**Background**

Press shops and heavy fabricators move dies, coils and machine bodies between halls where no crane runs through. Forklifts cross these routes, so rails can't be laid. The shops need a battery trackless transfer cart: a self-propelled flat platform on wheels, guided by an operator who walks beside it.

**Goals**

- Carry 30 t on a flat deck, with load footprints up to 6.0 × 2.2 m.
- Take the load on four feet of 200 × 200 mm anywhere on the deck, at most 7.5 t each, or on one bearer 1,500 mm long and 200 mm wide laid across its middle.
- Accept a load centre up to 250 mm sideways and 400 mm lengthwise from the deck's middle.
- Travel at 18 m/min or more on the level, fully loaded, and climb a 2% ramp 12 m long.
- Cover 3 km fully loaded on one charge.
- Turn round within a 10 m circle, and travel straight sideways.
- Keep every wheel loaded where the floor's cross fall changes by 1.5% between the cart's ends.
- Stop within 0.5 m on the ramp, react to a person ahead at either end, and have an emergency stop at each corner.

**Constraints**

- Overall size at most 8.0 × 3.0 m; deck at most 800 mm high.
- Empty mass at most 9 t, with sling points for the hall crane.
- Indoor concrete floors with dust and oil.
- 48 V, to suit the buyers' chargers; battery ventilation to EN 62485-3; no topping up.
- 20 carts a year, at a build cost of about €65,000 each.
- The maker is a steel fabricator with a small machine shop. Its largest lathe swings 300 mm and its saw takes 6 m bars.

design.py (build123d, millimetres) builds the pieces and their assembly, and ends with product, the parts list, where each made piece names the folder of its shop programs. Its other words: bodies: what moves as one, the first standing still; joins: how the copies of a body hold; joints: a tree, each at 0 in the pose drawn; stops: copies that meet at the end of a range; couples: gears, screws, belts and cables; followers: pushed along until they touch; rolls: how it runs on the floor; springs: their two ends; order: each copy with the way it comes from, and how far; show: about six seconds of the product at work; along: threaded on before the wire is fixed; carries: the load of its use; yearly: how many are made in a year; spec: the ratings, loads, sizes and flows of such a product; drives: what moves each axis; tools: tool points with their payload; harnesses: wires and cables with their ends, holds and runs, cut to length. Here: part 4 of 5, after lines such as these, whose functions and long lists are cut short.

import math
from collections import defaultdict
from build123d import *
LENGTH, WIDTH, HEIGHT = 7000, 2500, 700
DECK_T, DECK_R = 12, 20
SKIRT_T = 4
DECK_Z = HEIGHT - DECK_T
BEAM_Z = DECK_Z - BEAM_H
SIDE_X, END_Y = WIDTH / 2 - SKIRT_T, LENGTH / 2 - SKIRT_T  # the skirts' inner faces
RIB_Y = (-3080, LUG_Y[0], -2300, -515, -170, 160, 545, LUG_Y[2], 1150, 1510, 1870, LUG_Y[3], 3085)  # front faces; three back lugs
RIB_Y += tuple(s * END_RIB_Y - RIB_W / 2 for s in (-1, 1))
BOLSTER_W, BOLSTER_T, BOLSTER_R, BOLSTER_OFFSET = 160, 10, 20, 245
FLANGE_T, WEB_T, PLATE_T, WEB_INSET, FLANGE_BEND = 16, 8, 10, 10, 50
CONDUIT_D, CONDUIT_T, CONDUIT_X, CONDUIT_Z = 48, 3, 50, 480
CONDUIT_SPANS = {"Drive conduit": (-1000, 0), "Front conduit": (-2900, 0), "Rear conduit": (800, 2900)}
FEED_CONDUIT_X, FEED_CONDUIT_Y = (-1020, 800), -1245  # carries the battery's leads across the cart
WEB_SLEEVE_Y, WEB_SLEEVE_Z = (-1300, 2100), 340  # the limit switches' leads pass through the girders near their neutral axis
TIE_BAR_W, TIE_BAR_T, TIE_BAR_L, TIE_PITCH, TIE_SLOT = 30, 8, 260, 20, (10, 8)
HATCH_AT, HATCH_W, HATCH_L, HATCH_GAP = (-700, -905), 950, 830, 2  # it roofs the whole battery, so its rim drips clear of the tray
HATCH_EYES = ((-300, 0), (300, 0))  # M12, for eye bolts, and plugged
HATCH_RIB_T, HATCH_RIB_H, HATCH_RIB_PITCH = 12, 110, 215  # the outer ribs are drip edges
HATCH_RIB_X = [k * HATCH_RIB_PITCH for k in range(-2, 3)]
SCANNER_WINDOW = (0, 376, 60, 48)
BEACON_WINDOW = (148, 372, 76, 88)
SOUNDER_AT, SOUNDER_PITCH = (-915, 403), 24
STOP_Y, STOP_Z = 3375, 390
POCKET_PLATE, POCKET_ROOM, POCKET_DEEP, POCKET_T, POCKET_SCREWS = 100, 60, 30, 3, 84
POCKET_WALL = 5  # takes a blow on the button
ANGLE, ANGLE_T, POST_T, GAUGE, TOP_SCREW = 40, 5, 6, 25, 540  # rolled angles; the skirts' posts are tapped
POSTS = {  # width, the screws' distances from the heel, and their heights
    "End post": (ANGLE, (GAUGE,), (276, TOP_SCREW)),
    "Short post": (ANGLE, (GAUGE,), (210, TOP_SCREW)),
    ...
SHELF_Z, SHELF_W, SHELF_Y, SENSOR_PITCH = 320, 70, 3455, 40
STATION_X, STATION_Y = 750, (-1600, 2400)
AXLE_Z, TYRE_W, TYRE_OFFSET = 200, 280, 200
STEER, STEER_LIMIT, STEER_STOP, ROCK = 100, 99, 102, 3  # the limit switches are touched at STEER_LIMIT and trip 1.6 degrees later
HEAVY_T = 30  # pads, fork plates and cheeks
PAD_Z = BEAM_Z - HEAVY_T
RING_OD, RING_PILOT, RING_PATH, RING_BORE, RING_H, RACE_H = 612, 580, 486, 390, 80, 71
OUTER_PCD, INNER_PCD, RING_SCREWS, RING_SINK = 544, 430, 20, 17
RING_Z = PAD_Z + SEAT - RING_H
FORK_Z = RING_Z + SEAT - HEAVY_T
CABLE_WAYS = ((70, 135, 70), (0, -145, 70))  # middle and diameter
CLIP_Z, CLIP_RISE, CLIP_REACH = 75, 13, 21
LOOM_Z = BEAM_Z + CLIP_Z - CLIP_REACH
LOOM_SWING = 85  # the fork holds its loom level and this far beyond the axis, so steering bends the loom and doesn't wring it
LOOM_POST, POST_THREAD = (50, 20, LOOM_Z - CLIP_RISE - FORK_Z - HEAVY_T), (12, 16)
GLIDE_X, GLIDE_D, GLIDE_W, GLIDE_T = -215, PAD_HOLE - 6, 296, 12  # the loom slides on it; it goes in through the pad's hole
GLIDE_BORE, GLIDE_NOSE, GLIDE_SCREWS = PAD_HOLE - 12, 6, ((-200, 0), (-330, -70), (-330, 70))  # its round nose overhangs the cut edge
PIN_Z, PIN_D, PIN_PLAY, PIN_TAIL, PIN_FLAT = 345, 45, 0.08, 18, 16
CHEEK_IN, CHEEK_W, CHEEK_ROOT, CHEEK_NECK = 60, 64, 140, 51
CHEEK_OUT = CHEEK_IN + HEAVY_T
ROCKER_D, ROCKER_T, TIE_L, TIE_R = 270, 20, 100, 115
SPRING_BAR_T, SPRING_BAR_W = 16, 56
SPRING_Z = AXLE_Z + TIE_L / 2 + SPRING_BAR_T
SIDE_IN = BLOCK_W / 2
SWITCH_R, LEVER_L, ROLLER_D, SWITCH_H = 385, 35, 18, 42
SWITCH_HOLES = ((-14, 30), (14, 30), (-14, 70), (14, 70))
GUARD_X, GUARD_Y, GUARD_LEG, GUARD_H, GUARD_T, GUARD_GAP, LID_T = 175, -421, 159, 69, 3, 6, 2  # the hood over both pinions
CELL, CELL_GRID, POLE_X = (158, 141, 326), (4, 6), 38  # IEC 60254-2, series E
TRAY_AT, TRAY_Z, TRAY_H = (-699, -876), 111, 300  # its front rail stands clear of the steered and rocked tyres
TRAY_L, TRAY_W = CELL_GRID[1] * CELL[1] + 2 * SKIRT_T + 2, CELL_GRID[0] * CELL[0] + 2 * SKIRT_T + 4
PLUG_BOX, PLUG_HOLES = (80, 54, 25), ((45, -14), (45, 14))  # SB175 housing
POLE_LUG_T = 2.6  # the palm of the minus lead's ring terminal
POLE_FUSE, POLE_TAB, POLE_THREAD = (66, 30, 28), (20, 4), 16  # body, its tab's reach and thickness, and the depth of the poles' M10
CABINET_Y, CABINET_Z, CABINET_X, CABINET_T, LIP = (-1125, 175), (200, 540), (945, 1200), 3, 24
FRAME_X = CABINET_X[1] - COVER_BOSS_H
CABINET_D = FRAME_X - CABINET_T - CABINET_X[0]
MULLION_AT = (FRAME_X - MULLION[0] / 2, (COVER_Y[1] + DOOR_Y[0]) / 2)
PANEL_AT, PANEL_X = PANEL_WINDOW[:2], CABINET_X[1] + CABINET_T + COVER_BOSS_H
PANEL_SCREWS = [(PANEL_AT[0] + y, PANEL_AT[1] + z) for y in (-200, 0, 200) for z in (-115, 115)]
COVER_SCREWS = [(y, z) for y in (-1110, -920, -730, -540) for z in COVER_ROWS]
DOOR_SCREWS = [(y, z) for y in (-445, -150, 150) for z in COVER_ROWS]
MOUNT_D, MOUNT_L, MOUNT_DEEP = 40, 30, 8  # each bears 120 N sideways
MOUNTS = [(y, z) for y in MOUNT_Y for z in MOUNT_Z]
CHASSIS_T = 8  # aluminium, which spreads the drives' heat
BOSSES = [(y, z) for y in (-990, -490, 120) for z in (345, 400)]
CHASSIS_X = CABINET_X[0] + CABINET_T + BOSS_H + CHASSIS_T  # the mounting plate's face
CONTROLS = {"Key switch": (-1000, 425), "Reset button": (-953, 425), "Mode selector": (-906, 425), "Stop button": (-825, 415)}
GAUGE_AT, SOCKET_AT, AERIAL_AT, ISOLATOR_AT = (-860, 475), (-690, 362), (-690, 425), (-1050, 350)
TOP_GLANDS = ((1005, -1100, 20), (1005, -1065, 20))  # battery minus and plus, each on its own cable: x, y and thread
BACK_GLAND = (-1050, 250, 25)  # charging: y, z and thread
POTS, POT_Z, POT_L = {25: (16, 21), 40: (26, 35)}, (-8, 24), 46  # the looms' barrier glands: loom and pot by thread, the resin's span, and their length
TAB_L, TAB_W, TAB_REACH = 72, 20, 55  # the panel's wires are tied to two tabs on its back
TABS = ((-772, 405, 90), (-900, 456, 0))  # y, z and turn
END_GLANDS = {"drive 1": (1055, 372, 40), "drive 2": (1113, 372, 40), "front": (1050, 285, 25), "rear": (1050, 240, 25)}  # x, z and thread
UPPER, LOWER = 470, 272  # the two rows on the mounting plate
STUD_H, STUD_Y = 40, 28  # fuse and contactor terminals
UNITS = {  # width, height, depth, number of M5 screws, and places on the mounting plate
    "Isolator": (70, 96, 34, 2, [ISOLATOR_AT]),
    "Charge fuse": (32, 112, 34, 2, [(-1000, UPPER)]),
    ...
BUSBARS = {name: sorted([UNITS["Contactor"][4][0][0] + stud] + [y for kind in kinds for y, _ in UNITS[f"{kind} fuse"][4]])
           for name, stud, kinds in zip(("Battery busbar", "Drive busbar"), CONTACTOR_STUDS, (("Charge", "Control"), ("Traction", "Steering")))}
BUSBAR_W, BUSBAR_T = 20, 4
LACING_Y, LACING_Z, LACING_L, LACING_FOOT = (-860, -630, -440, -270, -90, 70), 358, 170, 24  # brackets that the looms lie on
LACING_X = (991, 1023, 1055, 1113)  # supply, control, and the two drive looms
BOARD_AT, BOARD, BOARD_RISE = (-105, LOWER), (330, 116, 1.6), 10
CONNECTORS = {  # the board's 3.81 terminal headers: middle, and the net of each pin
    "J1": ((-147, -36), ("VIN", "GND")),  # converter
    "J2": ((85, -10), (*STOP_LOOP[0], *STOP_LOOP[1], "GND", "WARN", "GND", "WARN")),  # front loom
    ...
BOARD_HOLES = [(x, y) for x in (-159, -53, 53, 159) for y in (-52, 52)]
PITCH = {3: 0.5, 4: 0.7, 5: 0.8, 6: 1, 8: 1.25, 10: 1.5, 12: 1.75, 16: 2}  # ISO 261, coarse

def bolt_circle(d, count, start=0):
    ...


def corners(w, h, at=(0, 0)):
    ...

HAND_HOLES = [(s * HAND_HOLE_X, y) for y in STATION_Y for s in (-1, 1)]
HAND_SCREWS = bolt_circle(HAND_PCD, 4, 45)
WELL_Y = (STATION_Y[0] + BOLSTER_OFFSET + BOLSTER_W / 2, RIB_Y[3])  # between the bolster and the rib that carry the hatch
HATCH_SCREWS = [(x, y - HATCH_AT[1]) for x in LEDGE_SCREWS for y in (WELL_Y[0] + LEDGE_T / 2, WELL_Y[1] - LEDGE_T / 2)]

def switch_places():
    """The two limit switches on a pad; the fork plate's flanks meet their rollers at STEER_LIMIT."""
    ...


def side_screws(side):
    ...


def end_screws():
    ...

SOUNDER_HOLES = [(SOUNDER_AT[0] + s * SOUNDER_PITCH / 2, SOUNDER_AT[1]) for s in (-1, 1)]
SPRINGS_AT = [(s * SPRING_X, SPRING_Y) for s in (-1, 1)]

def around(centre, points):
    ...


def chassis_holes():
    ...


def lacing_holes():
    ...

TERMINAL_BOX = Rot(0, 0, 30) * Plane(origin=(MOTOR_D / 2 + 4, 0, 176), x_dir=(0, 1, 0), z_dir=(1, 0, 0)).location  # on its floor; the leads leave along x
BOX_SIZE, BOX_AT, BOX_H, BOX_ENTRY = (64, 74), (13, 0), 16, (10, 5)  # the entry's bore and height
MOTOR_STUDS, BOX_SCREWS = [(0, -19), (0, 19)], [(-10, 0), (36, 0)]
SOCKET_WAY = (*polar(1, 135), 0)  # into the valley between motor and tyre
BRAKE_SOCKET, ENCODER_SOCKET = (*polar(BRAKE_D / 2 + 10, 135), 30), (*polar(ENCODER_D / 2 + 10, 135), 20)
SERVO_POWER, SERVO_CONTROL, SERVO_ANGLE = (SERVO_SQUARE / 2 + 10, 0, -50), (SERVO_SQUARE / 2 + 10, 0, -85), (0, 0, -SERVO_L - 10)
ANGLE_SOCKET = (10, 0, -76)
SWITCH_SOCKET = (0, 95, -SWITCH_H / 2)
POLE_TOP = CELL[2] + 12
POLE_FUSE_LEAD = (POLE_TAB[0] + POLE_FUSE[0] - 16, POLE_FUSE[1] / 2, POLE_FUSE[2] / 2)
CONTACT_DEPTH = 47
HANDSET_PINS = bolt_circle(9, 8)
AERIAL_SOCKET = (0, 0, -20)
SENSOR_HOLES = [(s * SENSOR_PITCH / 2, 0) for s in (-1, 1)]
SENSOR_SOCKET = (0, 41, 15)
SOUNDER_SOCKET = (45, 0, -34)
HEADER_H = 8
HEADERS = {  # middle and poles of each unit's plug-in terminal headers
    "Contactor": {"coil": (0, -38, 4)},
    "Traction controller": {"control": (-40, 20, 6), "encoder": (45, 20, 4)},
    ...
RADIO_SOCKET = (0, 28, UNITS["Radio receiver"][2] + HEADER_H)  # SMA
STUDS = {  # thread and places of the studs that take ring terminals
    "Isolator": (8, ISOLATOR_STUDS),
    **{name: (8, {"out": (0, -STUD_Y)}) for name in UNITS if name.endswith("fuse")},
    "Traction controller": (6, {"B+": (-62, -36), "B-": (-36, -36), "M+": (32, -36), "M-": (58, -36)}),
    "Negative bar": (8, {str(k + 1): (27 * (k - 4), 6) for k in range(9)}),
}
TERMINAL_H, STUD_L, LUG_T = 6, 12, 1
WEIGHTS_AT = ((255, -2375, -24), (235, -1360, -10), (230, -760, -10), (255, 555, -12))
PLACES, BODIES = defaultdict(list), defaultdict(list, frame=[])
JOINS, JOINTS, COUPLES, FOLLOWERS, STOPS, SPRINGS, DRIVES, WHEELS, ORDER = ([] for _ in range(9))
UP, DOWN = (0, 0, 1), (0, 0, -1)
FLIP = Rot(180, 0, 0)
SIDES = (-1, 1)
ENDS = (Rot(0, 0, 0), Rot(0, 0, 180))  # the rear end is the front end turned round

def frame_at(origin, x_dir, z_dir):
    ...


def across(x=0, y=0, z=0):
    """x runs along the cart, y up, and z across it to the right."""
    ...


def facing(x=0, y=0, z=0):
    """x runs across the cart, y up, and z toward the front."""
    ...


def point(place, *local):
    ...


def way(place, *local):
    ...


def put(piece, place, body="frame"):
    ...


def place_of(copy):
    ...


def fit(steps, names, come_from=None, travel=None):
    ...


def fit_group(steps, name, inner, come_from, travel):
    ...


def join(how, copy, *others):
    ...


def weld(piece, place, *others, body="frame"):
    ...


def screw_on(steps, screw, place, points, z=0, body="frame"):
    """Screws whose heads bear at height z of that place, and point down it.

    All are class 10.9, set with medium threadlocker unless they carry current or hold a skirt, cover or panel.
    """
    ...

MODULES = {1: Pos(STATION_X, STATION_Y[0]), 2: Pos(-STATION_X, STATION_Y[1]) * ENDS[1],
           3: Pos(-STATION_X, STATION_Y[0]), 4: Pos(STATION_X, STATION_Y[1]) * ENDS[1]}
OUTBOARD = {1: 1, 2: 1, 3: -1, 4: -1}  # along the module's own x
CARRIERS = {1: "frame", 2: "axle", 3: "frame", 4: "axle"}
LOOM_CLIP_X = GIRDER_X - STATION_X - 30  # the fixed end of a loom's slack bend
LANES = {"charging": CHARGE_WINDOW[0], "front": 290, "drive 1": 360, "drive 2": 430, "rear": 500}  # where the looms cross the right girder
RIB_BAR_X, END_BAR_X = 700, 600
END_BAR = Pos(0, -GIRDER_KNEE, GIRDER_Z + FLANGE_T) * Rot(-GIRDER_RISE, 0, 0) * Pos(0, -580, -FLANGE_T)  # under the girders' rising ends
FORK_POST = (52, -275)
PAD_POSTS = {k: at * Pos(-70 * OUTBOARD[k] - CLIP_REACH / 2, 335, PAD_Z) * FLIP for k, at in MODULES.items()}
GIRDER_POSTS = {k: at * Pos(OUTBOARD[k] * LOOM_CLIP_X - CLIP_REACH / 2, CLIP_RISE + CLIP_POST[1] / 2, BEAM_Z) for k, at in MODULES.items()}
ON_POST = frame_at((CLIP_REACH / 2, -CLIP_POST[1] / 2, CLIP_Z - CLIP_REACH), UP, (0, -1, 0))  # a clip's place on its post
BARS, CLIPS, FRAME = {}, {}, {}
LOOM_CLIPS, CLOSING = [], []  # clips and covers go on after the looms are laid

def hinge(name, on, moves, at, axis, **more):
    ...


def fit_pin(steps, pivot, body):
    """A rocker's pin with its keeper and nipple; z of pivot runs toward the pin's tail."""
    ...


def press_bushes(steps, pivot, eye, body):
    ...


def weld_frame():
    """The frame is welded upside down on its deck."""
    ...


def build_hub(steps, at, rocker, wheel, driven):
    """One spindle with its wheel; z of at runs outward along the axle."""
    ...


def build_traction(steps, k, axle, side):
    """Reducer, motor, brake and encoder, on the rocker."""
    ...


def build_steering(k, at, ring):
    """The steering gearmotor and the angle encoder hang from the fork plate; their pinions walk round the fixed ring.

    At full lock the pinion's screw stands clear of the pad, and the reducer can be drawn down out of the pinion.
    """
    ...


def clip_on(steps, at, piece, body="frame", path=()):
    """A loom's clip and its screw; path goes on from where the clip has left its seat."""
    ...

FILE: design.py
def build_module(k):
    at, carrier, driven, fork, rocker = MODULES[k], CARRIERS[k], k < 3, f"fork {k}", f"rocker {k}"
    axle, pivot = at * across(0, 0, AXLE_Z), at * facing(0, 0, PIN_Z)

    pad = at * ENDS[OUTBOARD[k] < 0] * Pos(0, 0, PAD_Z)
    ORDER.append({"put": [put("Loom glide", pad * Pos(0, 0, HEAVY_T), carrier)], "path": [way(pad, -GLIDE_X, 0, 0), [0, 0, -200]]})
    screw_on(ORDER, "Button screw M6x40", pad * FLIP, GLIDE_SCREWS, 0, carrier)
    ring = put("Toothed race", at * Pos(0, 0, RING_Z), carrier)
    fit(ORDER, [ring, put("Inner race", at * Pos(0, 0, RING_Z), fork)], DOWN, 120)
    screw_on(ORDER, "Cap screw M16x80", at * FLIP, bolt_circle(OUTER_PCD, RING_SCREWS), -(RING_Z + RING_H - RACE_H + RING_SINK), carrier)
    hinge(f"steer {k}", carrier, fork, at * Pos(0, 0, RING_Z + RING_H / 2), UP, range=[-STEER, STEER])  # the welded stops lie beyond this range
    for place, turn, s, letter in zip(switch_places(), ENDS, (1, -1), "ab"):
        switch, name = at * place * Pos(0, 0, PAD_Z), f"limit lever {k}{letter}"
        _, lever = fit(ORDER, [put("Limit switch", switch, carrier), put("Switch lever", switch * turn, name)], DOWN, 60)
        hinge(name, carrier, name, switch * Pos(0, 0, -SWITCH_H), (0, 0, s), range=[0, 60])
        FOLLOWERS.append({"joint": name, "between": [lever, f"Drive fork plate-{k}"], "toward": -1})
        screw_on(ORDER, "Cap screw M5x50", switch * Rot(0, 180, 0), SWITCH_HOLES, SWITCH_H, carrier)
    hinge(rocker, fork, rocker, pivot, (0, 1, 0), range=[-ROCK, ROCK], holds_by="load")  # the floor sets it

    steps, clip = [], "Loom clip" if driven else "Steering clip"
    mast, post = at * Pos(OUTBOARD[k] * LOOM_SWING, 0, FORK_Z + HEAVY_T) * Rot(0, 0, 90), at * frame_at((*FORK_POST, FORK_Z), (0, 1, 0), DOWN)
    plate = fit(steps, put("Drive fork plate", at * Pos(0, 0, FORK_Z), fork))
    fit(steps, [weld("Fork cheek", pivot * Pos(0, 0, z), plate, body=fork) for z in (CHEEK_IN, -CHEEK_OUT)], DOWN, 30)
    fit(steps, weld("Clip post", post, plate, body=fork), DOWN, 30)
    fit(steps, weld("Loom post", mast * Pos(CLIP_REACH / 2, 0), plate, body=fork), UP, 30)
    fit(steps, [join("press", put("Fork grommet", at * Pos(x, y, FORK_Z + HEAVY_T), fork), plate) for x, y, _ in CABLE_WAYS[not driven:]], UP, 40)
    if driven:
        fit(steps, [put("Guide rod", at * Pos(x, y, FORK_Z), fork) for x, y in SPRINGS_AT], DOWN, 30)
    fit_group(ORDER, fork, steps + build_steering(k, at, ring), DOWN, 200)
    screw_on(ORDER, "Cap screw M16x55", at * FLIP, bolt_circle(INNER_PCD, RING_SCREWS), -FORK_Z, fork)
    CLIPS[f"girder {k}"] = clip_on(LOOM_CLIPS, GIRDER_POSTS[k] * ON_POST, clip, path=[way(at, -(STATION_X + LOOM_CLIP_X) * OUTBOARD[k], 0, 0), [0, 0, -HEIGHT]])  # up between the girders
    CLIPS[fork] = clip_on(LOOM_CLIPS, mast * Pos(0, 0, LOOM_POST[2]), clip, fork, [[0, 0, 100]])  # through the hand hole
    CLIPS[f"servo {k}"] = clip_on(LOOM_CLIPS, post * ON_POST, "Steering clip", fork, [[0, 0, -HEIGHT]])
    CLIPS[f"pad {k}"] = clip_on(LOOM_CLIPS, PAD_POSTS[k] * ON_POST, "Steering clip", carrier, [way(at, 0, 120, 0), [0, 0, -HEIGHT]])

    steps, hands = [], (axle, axle * Rot(0, 180, 0))
    head = fit(steps, put("Pivot block", pivot, rocker))
    sides = [weld("Rocker side", hand * Pos(0, 0, SIDE_IN), head, body=rocker) for hand in hands]
    fit(steps, sides[0], way(axle, 0, 0, 1), 30)
    ties = fit(steps, [weld("Rocker tie", axle * Rot(0, 0, turn) * Pos(0, -TIE_R, -SIDE_IN), *sides, body=rocker) for turn in (0, -90)], way(axle, 0, 0, -1), 80)
    fit(steps, sides[1], way(axle, 0, 0, -1), 30)
    if driven:
        fit(steps, weld("Spring bar", at * Pos(0, 0, SPRING_Z - SPRING_BAR_T), ties[1], *sides, body=rocker), way(at, 0, -1, 0), 50)
    press_bushes(steps, pivot, head, rocker)
    names = [f"{'differential' if driven else 'load wheel'} {k}{letter}" for letter in "ab"]
    for hand, letter, name in zip(hands, "ab", names):
        hinge(name, f"cage {k}" if driven else rocker, f"wheel {k}{letter}", hand * Pos(0, 0, TYRE_OFFSET), (1, 0, 0))
    if driven:
        build_traction(steps, k, axle, sides[0])
    treads = [build_hub(steps, hand, rocker, f"wheel {k}{letter}", driven) for hand, letter in zip(hands, "ab")]
    WHEELS.extend([f"drive {k}" if driven else name, tread] for name, tread in zip(names, treads))
    if driven:
        springs = fit(ORDER, [put("Rocker spring", at * Pos(x, y, SPRING_Z), fork) for x, y in SPRINGS_AT], DOWN, 210)
        SPRINGS.extend({"copy": spring, "from": [rocker, point(at, x, y, SPRING_Z)], "to": [fork, point(at, x, y, FORK_Z)]} for spring, (x, y) in zip(springs, SPRINGS_AT))
    fit_group(ORDER, rocker, steps, DOWN, 400)
    fit_pin(ORDER, pivot, fork)
    STOPS.extend({"joint": rocker, "at": s * ROCK, "between": [head, plate]} for s in SIDES)


def panel_mount(steps, at, fronts, nut="Switch nut", contacts=None, wall=CABINET_T):
    """A device that goes through a panel from the front, with its nut and contacts from behind."""
    fit(steps, [put(piece, at) for piece in fronts], way(at, 0, 0, 1), 50)
    fit(steps, put(nut, at * Pos(0, 0, CABINET_T - wall)), way(at, 0, 0, -1), 40 if nut == "Gauge nut" else 18)
    if contacts:
        fit(steps, put(contacts, at), way(at, 0, 0, -1), 10)


def build_cabinet():
    box, chassis, front, steps, out = across(CABINET_X[0]), across(CHASSIS_X), across(CABINET_X[1]), [], (1, 0, 0)
    body = fit(steps, put("Cabinet body", box))
    fit(steps, [weld("Plate boss", box * Pos(y, z, CABINET_T), body) for y, z in BOSSES], out, CABINET_D)
    fit(steps, weld("Cabinet end", facing(0, CABINET_Y[0] + CABINET_T), body), (0, -1, 0), 20)
    fit(steps, weld("Gland plate", facing(0, CABINET_Y[1]), body), (0, 1, 0), 20)
    rim = fit(steps, weld("Cabinet frame", across(FRAME_X - CABINET_T), body, "Cabinet end-1", "Gland plate-1"), out, 20)
    fit(steps, [weld("Cover boss", across(FRAME_X, y, z), rim) for y, z in COVER_SCREWS + DOOR_SCREWS], out, 20)
    for x, y, d in TOP_GLANDS:
        panel_mount(steps, Pos(x, y, CABINET_Z[1]), [f"Gland M{d}"], f"Gland nut M{d}")
        steps[-1] = {"put": steps[-1]["put"], "path": [[0, 0, -20], [0, 50, 0], [CABINET_D, 0, 0]]}  # round the frame's edge
    panel_mount(steps, box * Pos(*BACK_GLAND[:2]) * FLIP, [f"Gland M{BACK_GLAND[2]}"], f"Gland nut M{BACK_GLAND[2]}")
    steps[-1]["travel"] = CABINET_D + 20
    for x, z, d in END_GLANDS.values():
        panel_mount(steps, facing(x, CABINET_Y[1], z) * FLIP, [f"Gland M{d}"], f"Gland nut M{d}")
        steps[-1] = {"put": steps[-1]["put"], "path": [[0, -50, 0], [CABINET_D, 0, 0]]}
    fit(steps, [put("Rubber mount", box * Pos(y, z, -MOUNT_L)) for y, z in MOUNTS], (-1, 0, 0), 20)
    screw_on(steps, "Cap screw M8x10", box, MOUNTS, CABINET_T)

    inner = []
    fit(inner, put("Mounting plate", chassis * Pos(0, 0, -CHASSIS_T)))
    fit(inner, [put(name, chassis * Pos(*at)) for name, unit in UNITS.items() for at in unit[4]], out, 20)
    screw_on(inner, "Cap screw M5x12", chassis, chassis_holes(), 4)
    fit(inner, [put("Lacing bracket", chassis * Pos(y, LACING_Z)) for y in LACING_Y], out, 80)
    screw_on(inner, "Cap screw M5x10", chassis, lacing_holes(), CABINET_T)
    fit(inner, [put(name, chassis * Pos(0, UPPER + STUD_Y, STUD_H)) for name in BUSBARS], out, 60)
    screw_on(inner, "Cap screw M8x16", chassis, [(y, UPPER + STUD_Y) for studs in BUSBARS.values() for y in studs], STUD_H + BUSBAR_T)
    board = chassis * Pos(*BOARD_AT, BOARD_RISE)
    fit(inner, [put("Standoff", board * Pos(x, y, -BOARD_RISE)) for x, y in BOARD_HOLES], out, 15)
    fit(inner, put("Interface board", board), out, 60)
    screw_on(inner, "Cap screw M3x6", board, BOARD_HOLES, BOARD[2])
    fit_group(steps, "mounting plate", inner, out, CABINET_D)
    screw_on(steps, "Button screw M6x16", chassis, BOSSES)
    fit(steps, put("Cabinet mullion", Pos(*MULLION_AT, CABINET_Z[0] + CABINET_T)), out, 50)
    for wall in (Pos(*MULLION_AT, CABINET_Z[0]) * FLIP, Pos(*MULLION_AT, CABINET_Z[1])):
        screw_on(steps, "Button screw M6x12", wall, [(0, 0)])
    fit(steps, join("glue", put("Cabinet gasket", across(FRAME_X)), rim), out, 20)
    fit_group(ORDER, "cabinet", steps, DOWN, 500)
    screw_on(ORDER, "Cap screw M8x12", box * Rot(0, 180, 0), [(-y, z) for y, z in MOUNTS], MOUNT_L + ANGLE_T)

    steps, face = [], front * Pos(0, 0, CABINET_T)
    cover = fit(steps, put("Cabinet cover", front))
    fit(steps, [weld("Cover boss", face * Pos(y, z), cover) for y, z in PANEL_SCREWS], out, 20)
    fit(steps, join("glue", put("Panel gasket", face), cover), out, 20)
    CLOSING.append({"group": "cabinet cover", "steps": steps})
    for name, slide in (("@cabinet cover", -12), (put("Cabinet door", front), 56)):  # both slide in behind the door post
        CLOSING.append({"put": [name], "path": [[8, 0, 0], [0, slide, 0], [60, 0, 0]]})
    screw_on(CLOSING, "Button screw M6x12", face, COVER_SCREWS + DOOR_SCREWS)


def seal_glands():
    """Once the looms are tested, each barrier gland is filled with its two-part resin."""
    for d in POTS:
        for n, at in enumerate(PLACES[f"Gland M{d}"], 1):
            ORDER.append({"put": [join("glue", put(f"Gland resin M{d}", at), f"Gland M{d}-{n}")], "in_place": "poured"})


def build_control_panel():
    """It is wired on the bench, plugged to its loom in front of the skirt's window, and goes in last."""
    steps, face = [], across(PANEL_X + CABINET_T)
    panel = fit(steps, put("Control panel", across(PANEL_X)))
    fit(steps, [weld("Tie tab", Pos(PANEL_X, y, z) * Rot(turn, 0, 180), panel) for y, z, turn in TABS], (-1, 0, 0), 20)
    panel_mount(steps, face * Pos(*AERIAL_AT), ["Aerial"], "Socket nut")
    panel_mount(steps, face * Pos(*GAUGE_AT), ["Charge gauge"], "Gauge nut")
    panel_mount(steps, face * Pos(*SOCKET_AT), ["Handset socket"], "Socket nut")
    panel_mount(steps, face * Pos(*ISOLATOR_AT), ["Isolator handle"])
    for name, at in CONTROLS.items():
        panel_mount(steps, face * Pos(*at), [name] + ["Stop collar"] * (name == "Stop button"), contacts=name.split()[0] + " contacts")
    fit_group(CLOSING, "control panel", steps, (1, 0, 0), 120)
    screw_on(CLOSING, "Button screw M6x12", face, PANEL_SCREWS)


def cell_at(column, row):
    return (column - (CELL_GRID[0] - 1) / 2) * CELL[0], (row - (CELL_GRID[1] - 1) / 2) * CELL[1]


END_CELLS = {"minus": "Cell-1", "plus": f"Cell-{1 + CELL_GRID[0] * (CELL_GRID[1] - 1)}"}


def fit_sockets():
    for piece, shelf, rise in zip(("Charge socket", "Power socket"), PLACES["Socket shelf"], (150, -150)):
        ORDER.append({"put": [put(piece, shelf * Pos(0, 0, PLATE_T))], "path": [[-100, 0, 0], [0, 0, rise]]})
        screw_on(ORDER, "Cap screw M6x35", shelf, PLUG_HOLES, PLATE_T + PLUG_BOX[2])


def build_battery():
    at, steps, (columns, rows) = Pos(*TRAY_AT, TRAY_Z), [], CELL_GRID
    tray = fit(steps, put("Battery tray", at))
    fit(steps, [weld("Tray end", at * end * across(TRAY_L / 2 - SKIRT_T), tray) for end in ENDS], UP, TRAY_H)
    grid = at * Rot(0, 0, 90)
    for r in range(rows):
        for c in range(columns):
            fit(steps, join("rests", put("Cell", grid * Pos(*cell_at(c, r), SKIRT_T)), tray), UP, CELL[2])
    poles = grid * Pos(0, 0, SKIRT_T + POLE_TOP)  # the links wind through the rows, and both end poles lie at the front wall
    fit(steps, [put("Cell link", poles * Pos(*cell_at(c + 0.5, r))) for r in range(rows) for c in range(columns - 1)], UP, 30)
    turns = [poles * Pos(*cell_at(0 if r % 2 else columns - 1, r + 0.5)) * Pos(-POLE_X if r % 2 else POLE_X, 0) for r in range(rows - 1)]
    fit(steps, [put("Row link", turn * Rot(0, 0, 90)) for turn in turns], UP, 30)
    pole = place_of(END_CELLS["plus"]) * Pos(-POLE_X, 0, POLE_TOP) * Rot(0, 0, -90)
    fit(steps, put("Main fuse", pole), UP, 30)
    screw_on(steps, "Cap screw M10x16", pole, [(0, 0)], POLE_TAB[1])
    FRAME["minus screw"], = screw_on(steps, "Cap screw M10x16", place_of(END_CELLS["minus"]), [(-POLE_X, 0)], POLE_TOP + POLE_LUG_T)
    fit_group(ORDER, "battery", steps, UP, HEIGHT)  # a crane lowers it through the hatch, between the rails and their stops
    join("rests", tray, *FRAME["rails"])
    steps, at = [], Pos(*HATCH_AT, DECK_Z)
    hatch = fit(steps, join("rests", put("Battery hatch", at), *FRAME["well"]))
    fit(steps, [weld("Hatch rib", across(HATCH_AT[0] + x - HATCH_RIB_T / 2, sum(WELL_Y) / 2, DECK_Z), hatch) for x in HATCH_RIB_X], DOWN, 20)
    fit_group(CLOSING, "hatch", steps, UP, 150)
    screw_on(CLOSING, "Sunk screw M10x30", at, HATCH_SCREWS, DECK_T)
    screw_on(CLOSING, "Set screw M12x12", at, HATCH_EYES, DECK_T)


def shut_hand_holes():
    for x, y in HAND_HOLES:
        fit(CLOSING, put("Hand hole cover", Pos(x, y, DECK_Z)), UP, 30)  # bedded in flange sealant
        screw_on(CLOSING, "Sunk screw M8x25", Pos(x, y), HAND_SCREWS, HEIGHT)


def build_sensors():
    for end in ENDS:
        for (x, *_), pieces in ((SCANNER_WINDOW, ("Scanner", "Scanner window")), (BEACON_WINDOW, ("Beacon", "Beacon lens"))):
            at = end * Pos(x, -SHELF_Y, SHELF_Z)
            fit(ORDER, [put(piece, at) for piece in pieces], way(end, 0, -1, 0), 100)
            screw_on(ORDER, "Cap screw M5x10", at * FLIP, SENSOR_HOLES, SKIRT_T)


def fit_terminal_nuts():
    """They go on over the looms' ring terminals; the spring washers that come with the units aren't drawn"""
    nuts = [put(f"Nut M{d}", unit * Pos(x, y, UNITS[name][2] + TERMINAL_H + (BUSBAR_T if (name, stud) == ("Isolator", "out") else LUG_T)))
            for name, (d, studs) in STUDS.items() for unit in PLACES[name] for stud, (x, y) in studs.items()]
    ORDER.append({"put": nuts, "path": [[60, 0, 0], [0, 150, 0], [CABINET_D, 0, 0]]})  # past the mullion and the door post
    for k, motor in enumerate(PLACES["Motor stator"], 1):
        box, rocker = motor * TERMINAL_BOX, f"rocker {k}"
        path = [way(box, 0, 0, 20), way(motor, 60, 0, 0), [0, 0, -HEIGHT]]
        ORDER.append({"put": [put("Nut M8", box * Pos(x, y, LUG_T), rocker) for x, y in MOTOR_STUDS], "path": path})
        ORDER.append({"put": [put("Terminal lid", box * Pos(0, 0, BOX_H), rocker)], "path": path})
        screw_on(ORDER, "Button screw M4x10", box, BOX_SCREWS, BOX_H + LID_T, rocker)


def build_skirts():
    for s, middle in ((-1, ["Wheel skirt", "Bay skirt", "Middle skirt"]), (1, ["Panel skirt", "Service skirt", "Middle skirt"])):
        at, out = across(s * (SIDE_X + SKIRT_T / 2) - SKIRT_T / 2), (s, 0, 0)
        face = frame_at((s * WIDTH / 2, 0, 0), (0, s, 0), out)
        fit(CLOSING, [put(piece, at) for piece in middle], out, 50)
        for piece, y in (("Front skirt", -STOP_Y), ("Rear skirt", STOP_Y)):
            steps, pocket = [], face * Pos(s * y, STOP_Z)
            skirt = fit(steps, put(piece, at))
            fit(steps, put("Stop pocket", pocket), out, 50)
            screw_on(steps, "Button screw M4x8", pocket, corners(POCKET_SCREWS, POCKET_SCREWS), POCKET_T)
            panel_mount(steps, pocket * Pos(0, 0, -POCKET_DEEP), ["Stop button", "Stop collar"], contacts="Stop contacts", wall=POCKET_WALL)
            fit_group(CLOSING, skirt.lower(), steps, out, 100)
        screw_on(CLOSING, "Skirt screw M6x12", face, [(s * y, z) for y, z in side_screws(s)])
    for end in ENDS:
        at, out = end * facing(0, -END_Y), way(end, 0, -1, 0)
        panels = [put("Sensor skirt", at), put("Corner skirt", at)]
        if end is ENDS[0]:
            steps = []
            fit(steps, put("Sounder skirt", at))
            fit(steps, put("Sounder", at * Pos(*SOUNDER_AT)), (0, 1, 0), 20)
            screw_on(steps, "Skirt screw M6x12", at, SOUNDER_HOLES, SKIRT_T)
            fit_group(CLOSING, "sounder skirt", steps, out, 80)
        else:
            panels.append(put("Corner skirt", at * Pos(0, 0, SKIRT_T) * Rot(0, 180, 0)))
        fit(CLOSING, panels, out, 50)
        screw_on(CLOSING, "Skirt screw M6x12", at, end_screws(), SKIRT_T)


weld_frame()
for module in MODULES:
    build_module(module)
build_sensors()
build_cabinet()
ORDER += LOOM_CLIPS
fit_sockets()
fit_terminal_nuts()
seal_glands()
build_battery()
shut_hand_holes()
build_skirts()
build_control_panel()
ORDER += CLOSING
fit(ORDER, [join("rests", put("Test weight", Pos(x, y, HEIGHT) * Rot(0, 0, turn)), "Deck plate-1") for x, y, turn in WEIGHTS_AT], UP, 100)


# ================================================================ Wiring
# B+, B-   48 V from the battery, 110 A at work: 160 A fuse on the plus pole, then 50 mm2 through plug, conduit and isolator to the battery busbar.
#          The charger's socket joins that bar through 50 A, and the contactor feeds the drive busbar from it.
#          The charger's plug bridges two pilot contacts, and the safety relay then stays open. Neither pole is joined to the frame.
# Traction 2 x 54 A, 81 A for a minute: 80 A fuse, controller, 16 mm2 silicone to the motor; its encoder comes back on a screened cable.
#          Rolling with the full load takes 35 A.
# Steering 4 x 27 A, 40 A for seconds, with the cart at rest: 40 A fuse and 4 mm2 silicone to each servo, which carries its own drive, works its own brake
#          and reads the module's angle encoder. The limit switches go to the PLC.
# KEY48    48 V, 4 A: 10 A fuse and key switch, to the converter and the charge gauge.
# +24V     converter, 2 A behind the board's F1: PLC, safety relay, radio, drives' logic, limit switches, scanners.
#          The PLC's WARN output works beacons and sounder. Drives, radio and handset talk on CAN.
# Stop     The safety relay watches two channels each from the five buttons, and from the radio's or the handset's stop, as MODE selects.
#          These open both of its outputs and latch; it resets only while the contactor's mirror contact shows that the contactor has dropped.
# Scanners They open the same outputs but don't latch, and the one that faces away from the travel is muted: the front one while the PLC asks
#          for ASTERN alone and the drives don't report ROLLS_AHEAD, the rear one likewise. So the cart always backs away from what has stopped it.
# CREEP    from the radio, or the selector's third position (handset, creep): 3 m a minute while a key is held. FIELD_A and FIELD_B then switch
#          both scanners from their travel field, 1 m deep and as wide as the cart, to their docking field, 50 mm deep.
# SAFE24   first output, 4 A behind F2: contactor coil and both wheel brakes, switched by the board's Q1 to Q3.
# ENABLE   second output: safe torque off of all six drives, and the supply of the PLC's first group of outputs, so that Q1 to Q3 open as well.
#          Its second group, AHEAD and ASTERN, hangs on +24V and works with the relay open.

FREE_LENGTHS = {  # between each harness's ends and holds, run by run
    "Battery leads": (580, 295, 225, 480),
    "Main feed": (2235, 315, 385, 345, 180),
    "Charging": (520, 1175, 500, 645, 71, 255, 260, 180),
    "Pilot lead": (85, 240, 250),
    "Drive supply": (200, 180, 265, 315, 102, 230, 290, 102),
    "Converter": (465,),
    "Radio receiver": (430,),
    "Safety outputs": (360,),
    "Safety inputs": (455,),
    "PLC": (360,),
    "Safety travel": (415,),
    "PLC travel": (310,),
    "Traction controller 2": (245,),
    "Control": (140, 160, 180, 200, 240, 120, 230),
    "Panel": (51, 170, 205, 150, 190, 175, 145, 150),
    "Panel loom": (255, 200, 240, 560, 46, 285, 245, 135, 140, 240),
    "Front loom": (190, 145, 81, 770, 4075, 175, 215, 760, 635, 700, 635, 315),
    "Drive loom 1": (148, 165, 190, 180, 200, 89, 195, 757, 1955, 515, 405, 220, 245, 165, 255, 245, 230, 275, 985, 265,
                     240, 330, 745, 465, 115, 140, 205, 165, 220, 985, 265, 240, 320, 725, 465, 115, 140),
    "Rear loom": (190, 140, 81, 1015, 3305, 175, 215, 760, 635, 700, 635),
    **{f"Angle lead {k}": (175,) for k in MODULES},
    "Drive loom 2": (148, 165, 190, 180, 200, 130, 180, 887, 1925, 505, 405, 220, 245, 165, 255, 220, 215, 270, 980, 265,
                     240, 330, 750, 465, 115, 140, 230, 165, 225, 980, 265, 240, 320, 735, 465, 115, 140),
}
HARNESSES = []
X, Y = (1, 0, 0), (0, 1, 0)
COLOURS = {"+24V": "red", "VIN": "red", "GND": "blue", "CAN_H": "yellow", "CAN_L": "green", "SAFE24": "orange", "COILS24": "orange", "ENABLE": "violet"}
CORES = ("brown", "white", "blue", "black", "grey", "pink")
SUPPLY_X, CONTROL_X = LACING_X[:2]
END_TIE_X = 1.5 * TIE_PITCH


def harness(name, after, ends, holds, runs, wires=(), cables=()):
    """A run is its cover and then its ends, holds and points in turn."""
    lengths, laid = iter(FREE_LENGTHS.get(name, ())), []
    for cover, *stations in runs:
        via = []
        for station in stations[:-1]:
            via += [station, next(lengths, 0)] if isinstance(station, str) else [list(station)]
        laid.append({"via": via + stations[-1:], **({"cover": cover} if cover else {})})
    HARNESSES.append({"name": name, "after": after, "ends": ends, "holds": holds, "runs": laid, "wires": list(wires), "cables": list(cables)})


def end_on(copy, by, at, out, **ways):
    """An end, given in its piece's own coordinates; several terminals are a dictionary of places."""
    place, more = place_of(copy), {}
    if isinstance(at, dict):
        more["pins"] = {pin: point(place, *p) for pin, p in at.items()}
        at = [sum(values) / len(at) for values in zip(*at.values())]
    return {"on": copy, "by": by, "at": point(place, *at), "out": way(place, *out), **more,
            **{word: way(place, *value) if isinstance(value, tuple) else value for word, value in ways.items()}}


def rings(copy, *studs, out=(0, -1, 0)):
    name = copy.rpartition("-")[0]
    d, places = STUDS[name]
    return end_on(copy, f"ring M{d}", {str(n): (*places[stud], UNITS[name][2] + TERMINAL_H) for n, stud in enumerate(studs, 1)}, out, row=UP, fitted_in_place=True)


def plug(copy, header):
    name = copy.rpartition("-")[0]
    x, y, poles = HEADERS[name][header]
    return end_on(copy, f"pluggable 5.08 {poles}", (x, y, UNITS[name][2] + HEADER_H), UP, row=X, fitted_in_place=True, keyed="coding pins")


def on_board(ref):
    return {"board": "Interface board-1", "ref": ref, "fitted_in_place": True, "keyed": "coding pins"}


def contacts(copy, count):
    return end_on(copy, "ferrule", {str(n): (x, y, -CONTACT_DEPTH) for n, (x, y) in enumerate(corners(10, 20)[:count], 1)}, DOWN)


def socket_leads(copy, pilots=False):
    pins = [(s * PLUG_BOX[1] / 4, 0) for s in SIDES] + [(0, s * 5) for s in SIDES] * pilots
    return end_on(copy, "lead", {str(n): (PLUG_BOX[0], y, PLUG_BOX[2] / 2 + z) for n, (y, z) in enumerate(pins, 1)}, X)  # crimped contacts that latch in the housing


def tie(copy, at, along):
    return {"tie": copy, "at": list(at), "along": list(along)}


def laced(x, diameters):
    """Ties on lacing brackets, from the loom's diameter at each."""
    return {f"t{n}": tie(f"Lacing bracket-{n}", (x, LACING_Y[n - 1], LACING_Z + d / 2), Y) for n, d in diameters.items()}


def slung(x, diameters):
    """Likewise, under the brackets."""
    return laced(x, {n: -d - 2 * CABINET_T for n, d in diameters.items()})


def gripped(copy, at=(0, 0, 12), along=UP):
    return {"by": copy, "at": point(place_of(copy), *at), "along": way(place_of(copy), *along)}


def potted(gland):
    return gripped(gland, (0, 0, (POT_Z[1] + POT_L) / 2))


def breakout(at, along):
    return {"at": list(at), "along": list(along)}


def clipped(name):
    return {**gripped(CLIPS[name], (0, 0, CLIP_RISE), Y), "after": CLIPS[name]}


def ahead(end, x, dy=0, dz=0):
    """A point in the cabinet, at depth x in front of an end or one of the board's headers."""
    y, z = around(BOARD_AT, [CONNECTORS[end][0]])[0] if isinstance(end, str) else end["at"][1:]
    return x, y + dy, z + dz


def from_board(ref, first, count, to, size="0.5 mm2", amps=0.2, pin=1):
    nets = CONNECTORS[ref][1][first - 1:first - 1 + count]
    return [[net, f"{ref}.{first + n}", f"{to}.{pin + n}", f"{size} {COLOURS.get(net, 'grey')}", amps] for n, net in enumerate(nets)]


def cable(kind, start, to, nets, first=1, pins=None, amps=0.2):
    return {"kind": kind, "from": start, "to": to,
            "cores": [[net, str(first + n), str(pins[n] if pins else n + 1), CORES[n], amps] for n, net in enumerate(nets)]}


def board_cable(kind, ref, first, to, pins, amps=0.2):
    return cable(kind, ref, to, CONNECTORS[ref][1][first - 1:first - 1 + len(pins)], first, pins, amps)


BAR_TOP, BAR_UNDER = BEAM_Z + TIE_BAR_T, BEAM_Z - TIE_BAR_T

def wire_power():
    links = {f"link{n}": tie(f"Row link-{n}", point(place_of(f"Row link-{n}"), 0, 0, 20), X) for n in (4, 2)}
    harness("Battery leads", "Main fuse-1",
            {"minus": end_on(FRAME["minus screw"], "ring M10", (0, 0, -POLE_LUG_T), Y, row=UP), "plus": end_on("Main fuse-1", "lead", POLE_FUSE_LEAD, Y),
             "plug": end_on("Power socket-1", "SB175", (0, 0, PLUG_BOX[2] / 2), (-1, 0, 0), row=Y, after="@battery")}, links,
            [(None, "plug", (-1150, -875, 515), (-1050, -875, 495), (-945, -960, 492), (-925, -1110, 492), *links, "minus"),
             (None, "plug", (-1140, -870, 545), (-1030, -890, 535), (-981, -1020, 485), "plus")],
            [["B+", "plug.2", "plus.1", "50 mm2 silicone red", 110], ["B-", "plug.1", "minus.1", "50 mm2 silicone black", 110]])
    mouths = [(x, FEED_CONDUIT_Y, BEAM_Z + CONDUIT_D / 2) for x in (FEED_CONDUIT_X[0] - 20, FEED_CONDUIT_X[1] + 30)]
    harness("Main feed", "Cap screw M6x35-4",
            {"socket": socket_leads("Power socket-1"), "plus": rings("Isolator-1", "in", out=Y), "minus": rings("Negative bar-1", "1", out=(-0.8, 0.6, 0))},
            {"mouth": breakout(mouths[1], X), "g1": gripped("Gland M20-1"), "g2": gripped("Gland M20-2")},
            [("braid", "socket", (-1168, -1160, 528), (-1140, -1222, 540), (-1100, -1243, 582), mouths[0], "mouth"),
             (None, "mouth", (930, -1225, 605), (995, -1140, 622), "g1", (1005, -1098, 325), (1005, -1040, 288), "minus"),
             (None, "mouth", (890, -1200, 605), (930, -1090, 625), (985, -1066, 615), "g2", "plus")],
            [["B+", "socket.2", "plus.1", "50 mm2 silicone red", 110], ["B-", "socket.1", "minus.1", "50 mm2 silicone black", 110]])
    pair = {"by": "Mini-Fit 2x1", "at": [CONTROL_X, LACING_Y[0] - 90, LACING_Z - 12], "row": list(X)}
    harness("Pilot lead", "@mounting plate", {"socket": {**pair, "out": list(Y), "mates": "Charging.pilot"}, "relay": plug("Safety relay-1", "pilot")}, slung(CONTROL_X, {1: 4, 2: 4}),
            [("twisted", "socket", "t1", "t2", (1060, -555, 335), (1095, -495, 270), "relay")],
            [[net, f"socket.{n}", f"relay.{n}", "0.5 mm2 grey", 0.1] for n, net in enumerate(("PILOT_OUT", "PILOT_IN"), 1)])
    harness("Charging", "Cap screw M6x35-4",
            {"socket": socket_leads("Charge socket-1", pilots=True), "plus": rings("Charge fuse-1", "out"), "minus": rings("Negative bar-1", "2", out=Y),
             "pilot": {**pair, "out": [0, -1, 0], "mates": "Pilot lead.socket", "fitted_in_place": True}},
            {"left": tie(BARS["rib", -1], (-RIB_BAR_X, RIB_Y[3] + 6 * TIE_PITCH, BEAM_Z + 8), X), "lane": tie(BARS["charging"], (440, LANES["charging"], BAR_TOP + 8), X),
             "right": tie(BARS["rib", 1], (RIB_BAR_X, RIB_Y[3] - 150, BAR_UNDER - 8), Y), "gland": potted("Gland M25-1"), "fan": breakout((CHASSIS_X + 15, *BACK_GLAND[:2]), X)},
            [("braid", "socket", "left", (0, LANES["charging"], 585), "lane", (650, -420, 545), "right", (712, -850, 490), (770, -1020, 300), "gland"), (None, "gland", "fan"),
             (None, "fan", (1045, -1035, 280), (1045, -1005, 350), (1015, -1000, 395), "plus"), (None, "fan", (1040, -1025, 262), (1040, -965, 320), (1010, -932, 310), "minus"),
             ("twisted", "fan", (1020, -1035, 275), (CONTROL_X, -1010, 330), "pilot")],
            [["CHARGE", "socket.2", "plus.1", "16 mm2 flex red", 40], ["B-", "socket.1", "minus.1", "16 mm2 flex black", 40],
             ["PILOT_OUT", "socket.3", "pilot.1", "0.5 mm2 grey", 0.1], ["PILOT_IN", "socket.4", "pilot.2", "0.5 mm2 grey", 0.1]])

    ends, runs, wires = {}, [("ties", "t2", "t3", "t4")], []
    for n in (1, 2):
        ends.update({f"fuse{n}": rings(f"Traction fuse-{n}", "out"), f"bar{n}": rings("Negative bar-1", str(n + 2), out=Y), f"drive{n}": rings(f"Traction controller-{n}", "B+", "B-")})
        runs += [(None, f"fuse{n}", (990, -810 + 15 * n, 378 + 8 * n), "t2"), (None, f"bar{n}", (990, -800 + 10 * n, 342 - 9 * n), "t2"), (None, f"t{2 * n}", f"drive{n}")]
        wires += [[f"FEED_{n}", f"fuse{n}.1", f"drive{n}.1", "16 mm2 silicone red", 54], ["B-", f"bar{n}.1", f"drive{n}.2", "16 mm2 silicone black", 54]]
    harness("Drive supply", "@mounting plate", ends, laced(SUPPLY_X, {2: 18, 3: 15, 4: 15}), runs, wires)


def wire_controls():
    for name, ref, unit, header, lane, heavy in (("Converter", "J1", "Converter", "out", (1055, -24), {1: 6.5, 2: 6.5}), ("Radio receiver", "J10", "Radio receiver", "bus", (1078, -20), {}),
                                                 ("Safety outputs", "J15", "Safety relay", "out", (1092, -4), {4: 4, 6: 4}), ("Safety inputs", "J8", "Safety relay", "in", (1115, 36), {}),
                                                 ("PLC", "J7", "PLC", "io", (1085, 18), {}), ("Safety travel", "J18", "Safety relay", "travel", (1100, 50), {}),
                                                 ("PLC travel", "J19", "PLC", "travel", (1080, 35), {})):
        end, z = plug(unit + "-1", header), ahead(ref, 0, 0, lane[1])[2]
        wires = [from_board(ref, pin, 1, "unit", "1 mm2" if pin in heavy else "0.5 mm2", heavy.get(pin, 0.2), pin)[0] for pin in range(1, len(CONNECTORS[ref][1]) + 1)]
        harness(name, "@mounting plate", {ref: on_board(ref), "unit": end}, {}, [("grey spiral", ref, ahead(ref, lane[0], -50, lane[1]), (lane[0], end["at"][1] + 45, z), "unit")], wires)
    ends = {"coil": plug("Contactor-1", "coil"), **{f"traction{n}": plug(f"Traction controller-{n}", "control") for n in (1, 2)}}
    harness("Traction controller 2", "@mounting plate", {"J13": on_board("J13"), "unit": ends["traction2"]}, {},
            [("twisted", "J13", ahead("J13", CONTROL_X, -18, 55), ahead(ends.pop("traction2"), 1062, 0, -40), "unit")], from_board("J13", 1, 6, "unit"))
    harness("Control", "@mounting plate", {**ends, **{ref: on_board(ref) for ref in ("J9", "J11")}}, laced(CONTROL_X, {1: 6, 2: 6, 3: 7, 4: 7}),
            [*[("twisted", ref, ahead(ref, CONTROL_X, -5, 35), "t4") for ref in ("J9", "J11")], ("ties", "t4", "t3", "t2", "t1"),
             ("twisted", "t1", ahead(ends["coil"], 1045, 10, -30), "coil"), ("twisted", "t3", (1035, -530, 395), ahead(ends["traction1"], 1064, 15, -40), "traction1")],
            from_board("J9", 1, 2, "coil", "1 mm2", 0.5) + from_board("J9", 3, 2, "coil", pin=3) + from_board("J11", 1, 6, "traction1"))


def wire_panel():
    """The panel's own wires end in one socket. The cabinet's loom reaches it in a slack loop, so the panel comes 400 out before it is unplugged."""
    x, ((y, z, _), (y2, z2, _)) = PANEL_X - TAB_REACH, TABS
    pair = {"by": "Mini-Fit 2x10", "at": [x, y + 6, z - 60], "row": list(X)}
    ends = {"socket": {**pair, "out": list(UP), "mates": "Panel loom.plug"}, "gauge": end_on("Charge gauge-1", "Mini-Fit 2x2", (0, 0, -40), DOWN, row=X),
            "key": contacts("Key contacts-1", 2), "stop": contacts("Stop contacts-5", 4), "reset": contacts("Reset contacts-1", 2), "mode": contacts("Mode contacts-1", 3),
            "handset": end_on("Handset socket-1", "solder", {str(n): (*pin, -12) for n, pin in enumerate(HANDSET_PINS, 1)}, DOWN)}
    nets = (*CONNECTORS["J6"][1], "CONTROL48", "KEY48", "KEY48", "B-")
    sizes = [f"0.5 mm2 {COLOURS.get(net, 'grey')}" for net in CONNECTORS["J6"][1]] + ["AWG16 flex red"] * 3 + ["AWG16 flex black"]
    amps = [0.2] * len(CONNECTORS["J6"][1]) + [4, 4, 0.1, 0.1]

    def through(housing, **pins):
        far = [f"{end}.{pin}" for end, numbers in pins.items() for pin in numbers]
        return [[net, f"{housing}.{n}", *more] for n, (net, *more) in enumerate(zip(nets, far, sizes, amps), 1)]

    harness("Panel", "Stop contacts-5", ends, {"low": tie("Tie tab-1", (x, y + 6, z), UP), "high": tie("Tie tab-2", (x, y2, z2 - 4), Y)},
            [(None, "socket", "low"), ("ties", "low", (x, y - 25, z2 - 4), "high"), ("grey spiral", "low", (x - 5, y + 35, z2 - 6), (x - 5, SOCKET_AT[0] - 8, z), "handset"),
             ("twisted", "low", (x - 22, y - 10, z2 - 8), ahead(ends["stop"], x - 35, 15, 8), "stop"), ("twisted", "low", (x - 15, y - 15, z2 + 20), ahead(ends["gauge"], x - 30, 20, 5), "gauge"),
             *[("twisted", "high", ahead(ends[name], x - 15, -reach, 22), ahead(ends[name], x - 35, -reach / 2, 4), name) for name, reach in (("key", -20), ("reset", 0), ("mode", 35))]],
            through("socket", stop=(1, 2, 3, 4), reset=(1, 2), mode=(2, 3), handset=range(1, 9), key=(2, 1), gauge=(1, 2)) + [["+24V", "reset.2", "mode.1", "0.5 mm2 red", 0.2]])

    ends = {"plug": {**pair, "out": list(DOWN), "mates": "Panel.socket"}, "J6": on_board("J6"), "fuse": rings("Control fuse-1", "out"), "bar": rings("Negative bar-1", "9", out=Y),
            "converter": plug("Converter-1", "in"), "radio": end_on("Radio receiver-1", "SMA", RADIO_SOCKET, UP), "aerial": end_on("Aerial-1", "SMA", AERIAL_SOCKET, DOWN)}
    harness("Panel loom", "@mounting plate", ends, {**slung(LACING_X[2], {1: 13, 2: 11, 3: 10}), "fan": breakout((x, y + 4, z - 115), UP)},
            [("grey spiral", "J6", ahead("J6", 1050, -50, 25), "t3", "t2", "t1", (1075, -960, 330), (1115, -1020, 275), (x - 5, -960, 222), (x, y - 55, 222), "fan"), (None, "fan", "plug"),
             (None, "fuse", (1020, -945, 400), (1040, -830, 392), (1042, -800, 365), "t1"), ("ties", "t1", (1065, -740, 315), (1065, -690, 275), "converter"),
             (None, "bar", (1020, -735, 300), (1050, -700, 280), "converter"), (None, "radio", (1065, -550, 320), "t2"),
             (None, "fan", (x - 35, y + 35, 350), (x - 40, AERIAL_AT[0], AERIAL_AT[1] - 10), "aerial")],
            through("plug", J6=range(1, 17), fuse=(1,), converter=(1, 3, 4)) + [["B-", "bar.1", "converter.2", "AWG16 flex black", 4]],
            [{"kind": "coax RG174", "d": 2.8, "from": "radio", "to": "aerial"}])


def wire_steering(k, ref, ends, holds, runs, wires, cables):
    """A module's branch of its axle's loom: over the girder, in a level bend to the fork, and down through the slewing ring."""
    s, servo = OUTBOARD[k], f"Servo stator-{k}"

    def at(x, y, z):
        return point(MODULES[k], x, y, z)

    ends.update({ref: on_board(ref), f"fuse{k}": rings(f"Steering fuse-{k}", "out", out=(0, -0.8, 0.6)), f"bar{k}": rings("Negative bar-1", str(4 + k), out=Y),
                 f"servo{k}": end_on(servo, "M23 6", SERVO_POWER, X, amps=30), f"control{k}": end_on(servo, "M12 8", SERVO_CONTROL, X, keyed="pins in the socket"),
                 **{f"limit{k}{letter}": end_on(f"Limit switch-{2 * k - 2 + n}", "M12 4", SWITCH_SOCKET, Y, exit=(SIDES[n - 1], 0, 0)) for n, letter in enumerate("ab", 1)}})
    holds.update({f"{hold}{k}": clipped(f"{clip} {k}") for hold, clip in (("pad", "pad"), ("girder", "girder"), ("fork", "fork"), ("post", "servo"))})
    sleeve = WEB_SLEEVE_Y[0] - STATION_Y[0], WEB_SLEEVE_Z
    far, near = (f"limit{k}{letter}" for letter in "ab"[::s])
    lane_x = holds["t2"]["at"][0]
    runs += [("ties", "t6", ahead(ref, lane_x - 12, min(0, -10 - ahead(ref, 0)[1]), 18), ref),
             (None, "t2", ahead(ends[f"fuse{k}"], 1045, 5, -52), f"fuse{k}"), (None, "t2", ahead(ends[f"bar{k}"], 1035, 45, 65), f"bar{k}"),
             ("braid", "slot", at(s * -745, 400, 400), at(s * -730, 325, 345), at(s * -680, *sleeve), at(s * -460, *sleeve), at(s * -420, 315, 385), at(s * -385, 330, 445),
              at(s * -300, 368, 470), f"pad{k}"),
             (None, f"pad{k}", at(s * 90, 335, 505), far), (None, f"pad{k}", at(s * -20, 352, 500), at(s * -70, 350, 525), near),
             ("braid", "split", at(s * -STATION_X - 5, -35, 520), at(s * -700, -15, 600), f"girder{k}"), ("sleeve", f"girder{k}", at(s * -260, 0, LOOM_Z + 15), f"fork{k}"),
             ("spiral", f"fork{k}", at(s * 122, -18, 595), at(s * 85, -70, 535), at(s * 20, -120, 490), at(*CABLE_WAYS[1][:2], 447), at(15, -180, 390), f"post{k}"),
             (None, f"post{k}", f"servo{k}"), (None, f"post{k}", at(55, -335, 350), f"control{k}")]
    wires += [[f"STEER_{k}", f"fuse{k}.1", f"servo{k}.1", "4 mm2 silicone flex red", 27], ["B-", f"bar{k}.1", f"servo{k}.2", "4 mm2 silicone flex black", 27]]
    cables += [board_cable("5x0.25 screened robot cable", ref, 1, f"control{k}", (2, 3, 4, 5, 6)),
               board_cable("2x0.5 robot cable", ref, 6, f"limit{k}a", (1, 2)), board_cable("2x0.5 robot cable", ref, 8, f"limit{k}b", (1, 2))]
    harness(f"Angle lead {k}", f"@fork {k}", {"encoder": end_on(f"Angle encoder-{k}", "M12 8", ANGLE_SOCKET, DOWN, exit=X), "servo": end_on(servo, "M12 8", SERVO_ANGLE, DOWN, exit=X, keyed="pins in the plug")},
            {}, [(None, "encoder", "servo")],
            cables=[cable("6x0.14 screened cable", "encoder", "servo", [f"S{k}_{net}" for net in ("5V", "0V", "DATA+", "DATA-", "CLOCK+", "CLOCK-")], amps=0.1)])


def wire_axle(k):
    """One loom runs through the conduit to a drive module and the load module beside it."""
    ref, lane, s, (gland_x, gland_z, size) = f"J{3 + k}", LANES[f"drive {k}"], SIDES[k - 1], END_GLANDS[f"drive {k}"]
    traction, reach = f"Traction controller-{k}", ({6: 27, 5: 19, 4: 19, 3: 19, 2: 12}, {6: 27, 5: 19, 4: 12, 3: 12, 2: 12})[k - 1]

    def at(*local):
        return point(MODULES[k], *local)

    ends = {"armature": rings(traction, "M+", "M-"), "speed": plug(traction, "encoder"),
            **{f"motor{n}": end_on(f"Motor stator-{k}", "ring M8", point(TERMINAL_BOX, *stud), way(TERMINAL_BOX, *X), row=tuple(way(TERMINAL_BOX, *UP)), fitted_in_place=True)
               for n, stud in enumerate(MOTOR_STUDS, 1)},
            "brake": end_on(f"Brake body-{k}", "M12 4", BRAKE_SOCKET, SOCKET_WAY, exit=DOWN, keyed="B-coded"),
            "pulses": end_on(f"Motor encoder-{k}", "M12 5", ENCODER_SOCKET, SOCKET_WAY)}
    holds = {**laced(gland_x, reach), "gland": potted(f"Gland M{size}-{k}"), "lane": tie(BARS[f"drive {k}"], (440, lane, BAR_TOP + 14), X),
             **{name: tie(("Front conduit-1", "Rear conduit-1")[k - 1], at(CONDUIT_X - STATION_X - 33, y, CONDUIT_Z - 15), Y) for name, y in (("slot", 480), ("split", 45))},
             "rocker": gripped(CLIPS[f"rocker {k}"], (0, 0, CLIP_RISE), Y)}
    bracket, mouth = f"t{1 + 2 * k}", sum(STATION_Y) / 2 + s * 400
    box = place_of(f"Motor stator-{k}") * TERMINAL_BOX
    runs = [("ties", "gland", *[f"t{n}" for n in reach]), (None, bracket, "armature"), (None, bracket, ahead(ends["speed"], 1095, 0, -55), "speed"),
            ("braid", "gland", (gland_x - 60, lane - 40, gland_z + 20), (750, lane, 520), "lane", (150, lane, 590), (s * 30, mouth - s * 200, 520),
             (s * CONDUIT_X, mouth, CONDUIT_Z), (s * CONDUIT_X, mouth + s * 950, CONDUIT_Z), "slot", at(-STATION_X - CONDUIT_X, BOLSTER_OFFSET, CONDUIT_Z), "split"),
            ("spiral", f"fork{k}", at(135, 25, 595), at(115, 95, 525), at(*CABLE_WAYS[0][:2], 447), "rocker"),
            *[(None, "rocker", point(box, 85, y - 5, -8), point(box, 58, y, BOX_ENTRY[1]), f"motor{n}") for n, (_, y) in enumerate(MOTOR_STUDS, 1)],
            (None, "rocker", "brake"), (None, "rocker", at(290, 185, 395), "pulses")]
    wires = [[f"M{k}{pole}", f"armature.{n}", f"motor{n}.1", f"16 mm2 silicone flex {colour}", 54] for n, (pole, colour) in enumerate((("+", "red"), ("-", "black")), 1)]
    cables = [board_cable("2x0.75 robot cable", ref, 10, "brake", (3, 1), 1.7),
              cable("4x0.25 screened robot cable", "speed", "pulses", [f"T{k}_{net}" for net in ("5V", "A", "0V", "B")])]
    for module, header in ((k, ref), (k + 2, f"J{10 + 2 * k}")):
        wire_steering(module, header, ends, holds, runs, wires, cables)
    for name, place in (*ends.items(), *holds.items()):  # the loom is laid in the frame first, and led into the cabinet once that hangs
        if name.rstrip("0123456789") in ("armature", "speed", "J", "fuse", "bar", "gland", "t"):
            place["after"] = "@cabinet"
    harness(f"Drive loom {k}", "@rocker 4", ends, holds, runs, wires, cables)


def wire_end(k):
    """Stop buttons, scanner and beacon at one end of the cart, and the sounder at the front."""
    name, ref, optics, end, s = ("front", "rear")[k - 1], f"J{1 + k}", f"J{15 + k}", ENDS[k - 1], SIDES[k - 1]
    lane, (gland_x, gland_z, _), mouth = LANES[name], END_GLANDS[name], sum(STATION_Y) / 2 + s * 400

    def at(*local):
        return point(end, *local)

    ends = {ref: on_board(ref), optics: on_board(optics), "scanner": end_on(f"Scanner-{k}", "M12 8", SENSOR_SOCKET, Y), "beacon": end_on(f"Beacon-{k}", "M12 4", SENSOR_SOCKET, Y, keyed="B-coded")}
    holds = {"fan": breakout((gland_x, CABINET_Y[1] - 45, gland_z), Y), "gland": potted(f"Gland M25-{1 + k}"), "lane": tie(BARS[name], (440, lane, BAR_TOP + 8), X),
             "bar": tie(BARS[f"{name} end"], point(end * END_BAR, END_TIE_X, 0, -TIE_BAR_T - 8), way(end * END_BAR, *Y))}
    runs = [("ties", ref, ahead(ref, gland_x - 5, 40, 5), "fan"), (None, optics, ahead(optics, gland_x - 15, 25, 5), "fan"), (None, "fan", "gland"),
            ("braid", "gland", (gland_x - 60, lane, gland_z + 20), (700, lane, 520), "lane", (150, lane, 595), (60, lane + s * 25, 580), (-s * 30, mouth - s * 150, 505),
             (-s * CONDUIT_X, mouth, CONDUIT_Z), at(CONDUIT_X, CONDUIT_SPANS["Front conduit"][0], CONDUIT_Z), at(END_TIE_X, -3100, 360), "bar"),
            (None, "bar", at(15, -3310, 352), "scanner"), (None, "bar", at(110, -3315, 352), "beacon")]
    cables = [board_cable("6x0.34 cable", optics, 1, "scanner", (2, 7, 5, 6, 3, 4)), board_cable("2x0.5 cable", ref, 9, "beacon", (3, 1))]
    for n, (side, button) in enumerate(zip(SIDES, ((1, 3), (4, 2))[k - 1]), 1):
        ends[f"stop{n}"] = contacts(f"Stop contacts-{button}", 4)
        holds[f"beam{n}"] = tie(BARS[k, side], point(place_of(BARS[k, side]), 0, -TIE_BAR_T / 2 - (5.5 if k == n == 1 else 3), 7 * TIE_PITCH), X)
        runs.append((None, "bar", at(END_TIE_X + side * 40, -3290, 365), at(side * 290, -3340, 395), f"beam{n}", at(side * 1000, -3340, 385), f"stop{n}"))
        cables.append(board_cable("4x0.5 cable", ref, 4 * n - 3, f"stop{n}", (1, 2, 3, 4)))
    if k == 1:
        ends["sounder"] = end_on("Sounder-1", "M12 4", SOUNDER_SOCKET, X)
        runs.append((None, "beam1", "sounder"))
        cables.append(board_cable("2x0.5 cable", ref, 11, "sounder", (3, 1)))
    harness(f"{name.title()} loom", "@cabinet", ends, holds, runs, cables=cables)


wire_power()
wire_controls()
wire_panel()
for k in (1, 2):
    wire_end(k)
    wire_axle(k)


# ================================================================ Materials, finishes and bought units

YELLOW, GREY, BLACK = "#ffbe0a paint", "#3a3d40 paint", "black paint"
S355, S235, ALLOY = "structural steel S355", "mild steel S235", "alloy steel 42CrMo4"
PIECES = {}


def made(material, finish, *names):
    for name in names:
        PIECES[name] = {"folder": name.lower().replace(" ", "_").replace("-", "_"), "material": material, "finish": finish}


def bought(what, *parts):
    """Each part of the unit is its name, material, finish and grams, and then its threads."""
    for name, material, finish, grams, *lists in parts:
        PIECES[name] = {"bought": what, "material": material, "finish": finish, "grams": grams, **({"threads": sum(lists, [])} if lists else {})}


def threads(d, z0, z1, at=((0, 0),), male=False, pitch=None):
    return [{"male": male, "d": d, "pitch": pitch or PITCH[d], "from": [x, y, z0], "to": [x, y, z1]} for x, y in at]


def side_thread(d, start, along, length, male=False):
    return [{"male": male, "d": d, "pitch": PITCH[d], "from": list(start), "to": list(Vector(start) + Vector(along) * length)}]


def barrel(d, length, pitch=1.5):
    return threads(d, -length, 0, male=True, pitch=pitch)


# Deck, flanges and webs are too long for the paint line and list no coat: they are sprayed by hand with the welded frame
made(S355, YELLOW, "Deck plate", "Battery hatch", "Hatch rib", "Hand hole cover", "Side beam", "Bay beam", "Cross beam", "Edge rib", "Lug base", "Lug")
made(S355, GREY, "Bolster", "Top flange", "Bottom flange", "Girder web", "Diaphragm", "Girder cap", "Tie plate", "Module pad", "Pad gusset", "Steering stop",
     "Lug backing", "Beam doubler", "Tie bar", "Axle beam", "Pivot plate", "Hand hole ring", "Cross rib", "Short rib", "Axle rib", "Stringer", "Hatch coaming", "Hatch ledge")
made(S235, YELLOW, *POSTS, "Skirt strap", "Front skirt", "Wheel skirt", "Bay skirt", "Panel skirt", "Service skirt", "Middle skirt", "Rear skirt",
     "Sensor skirt", "Corner skirt", "Sounder skirt")
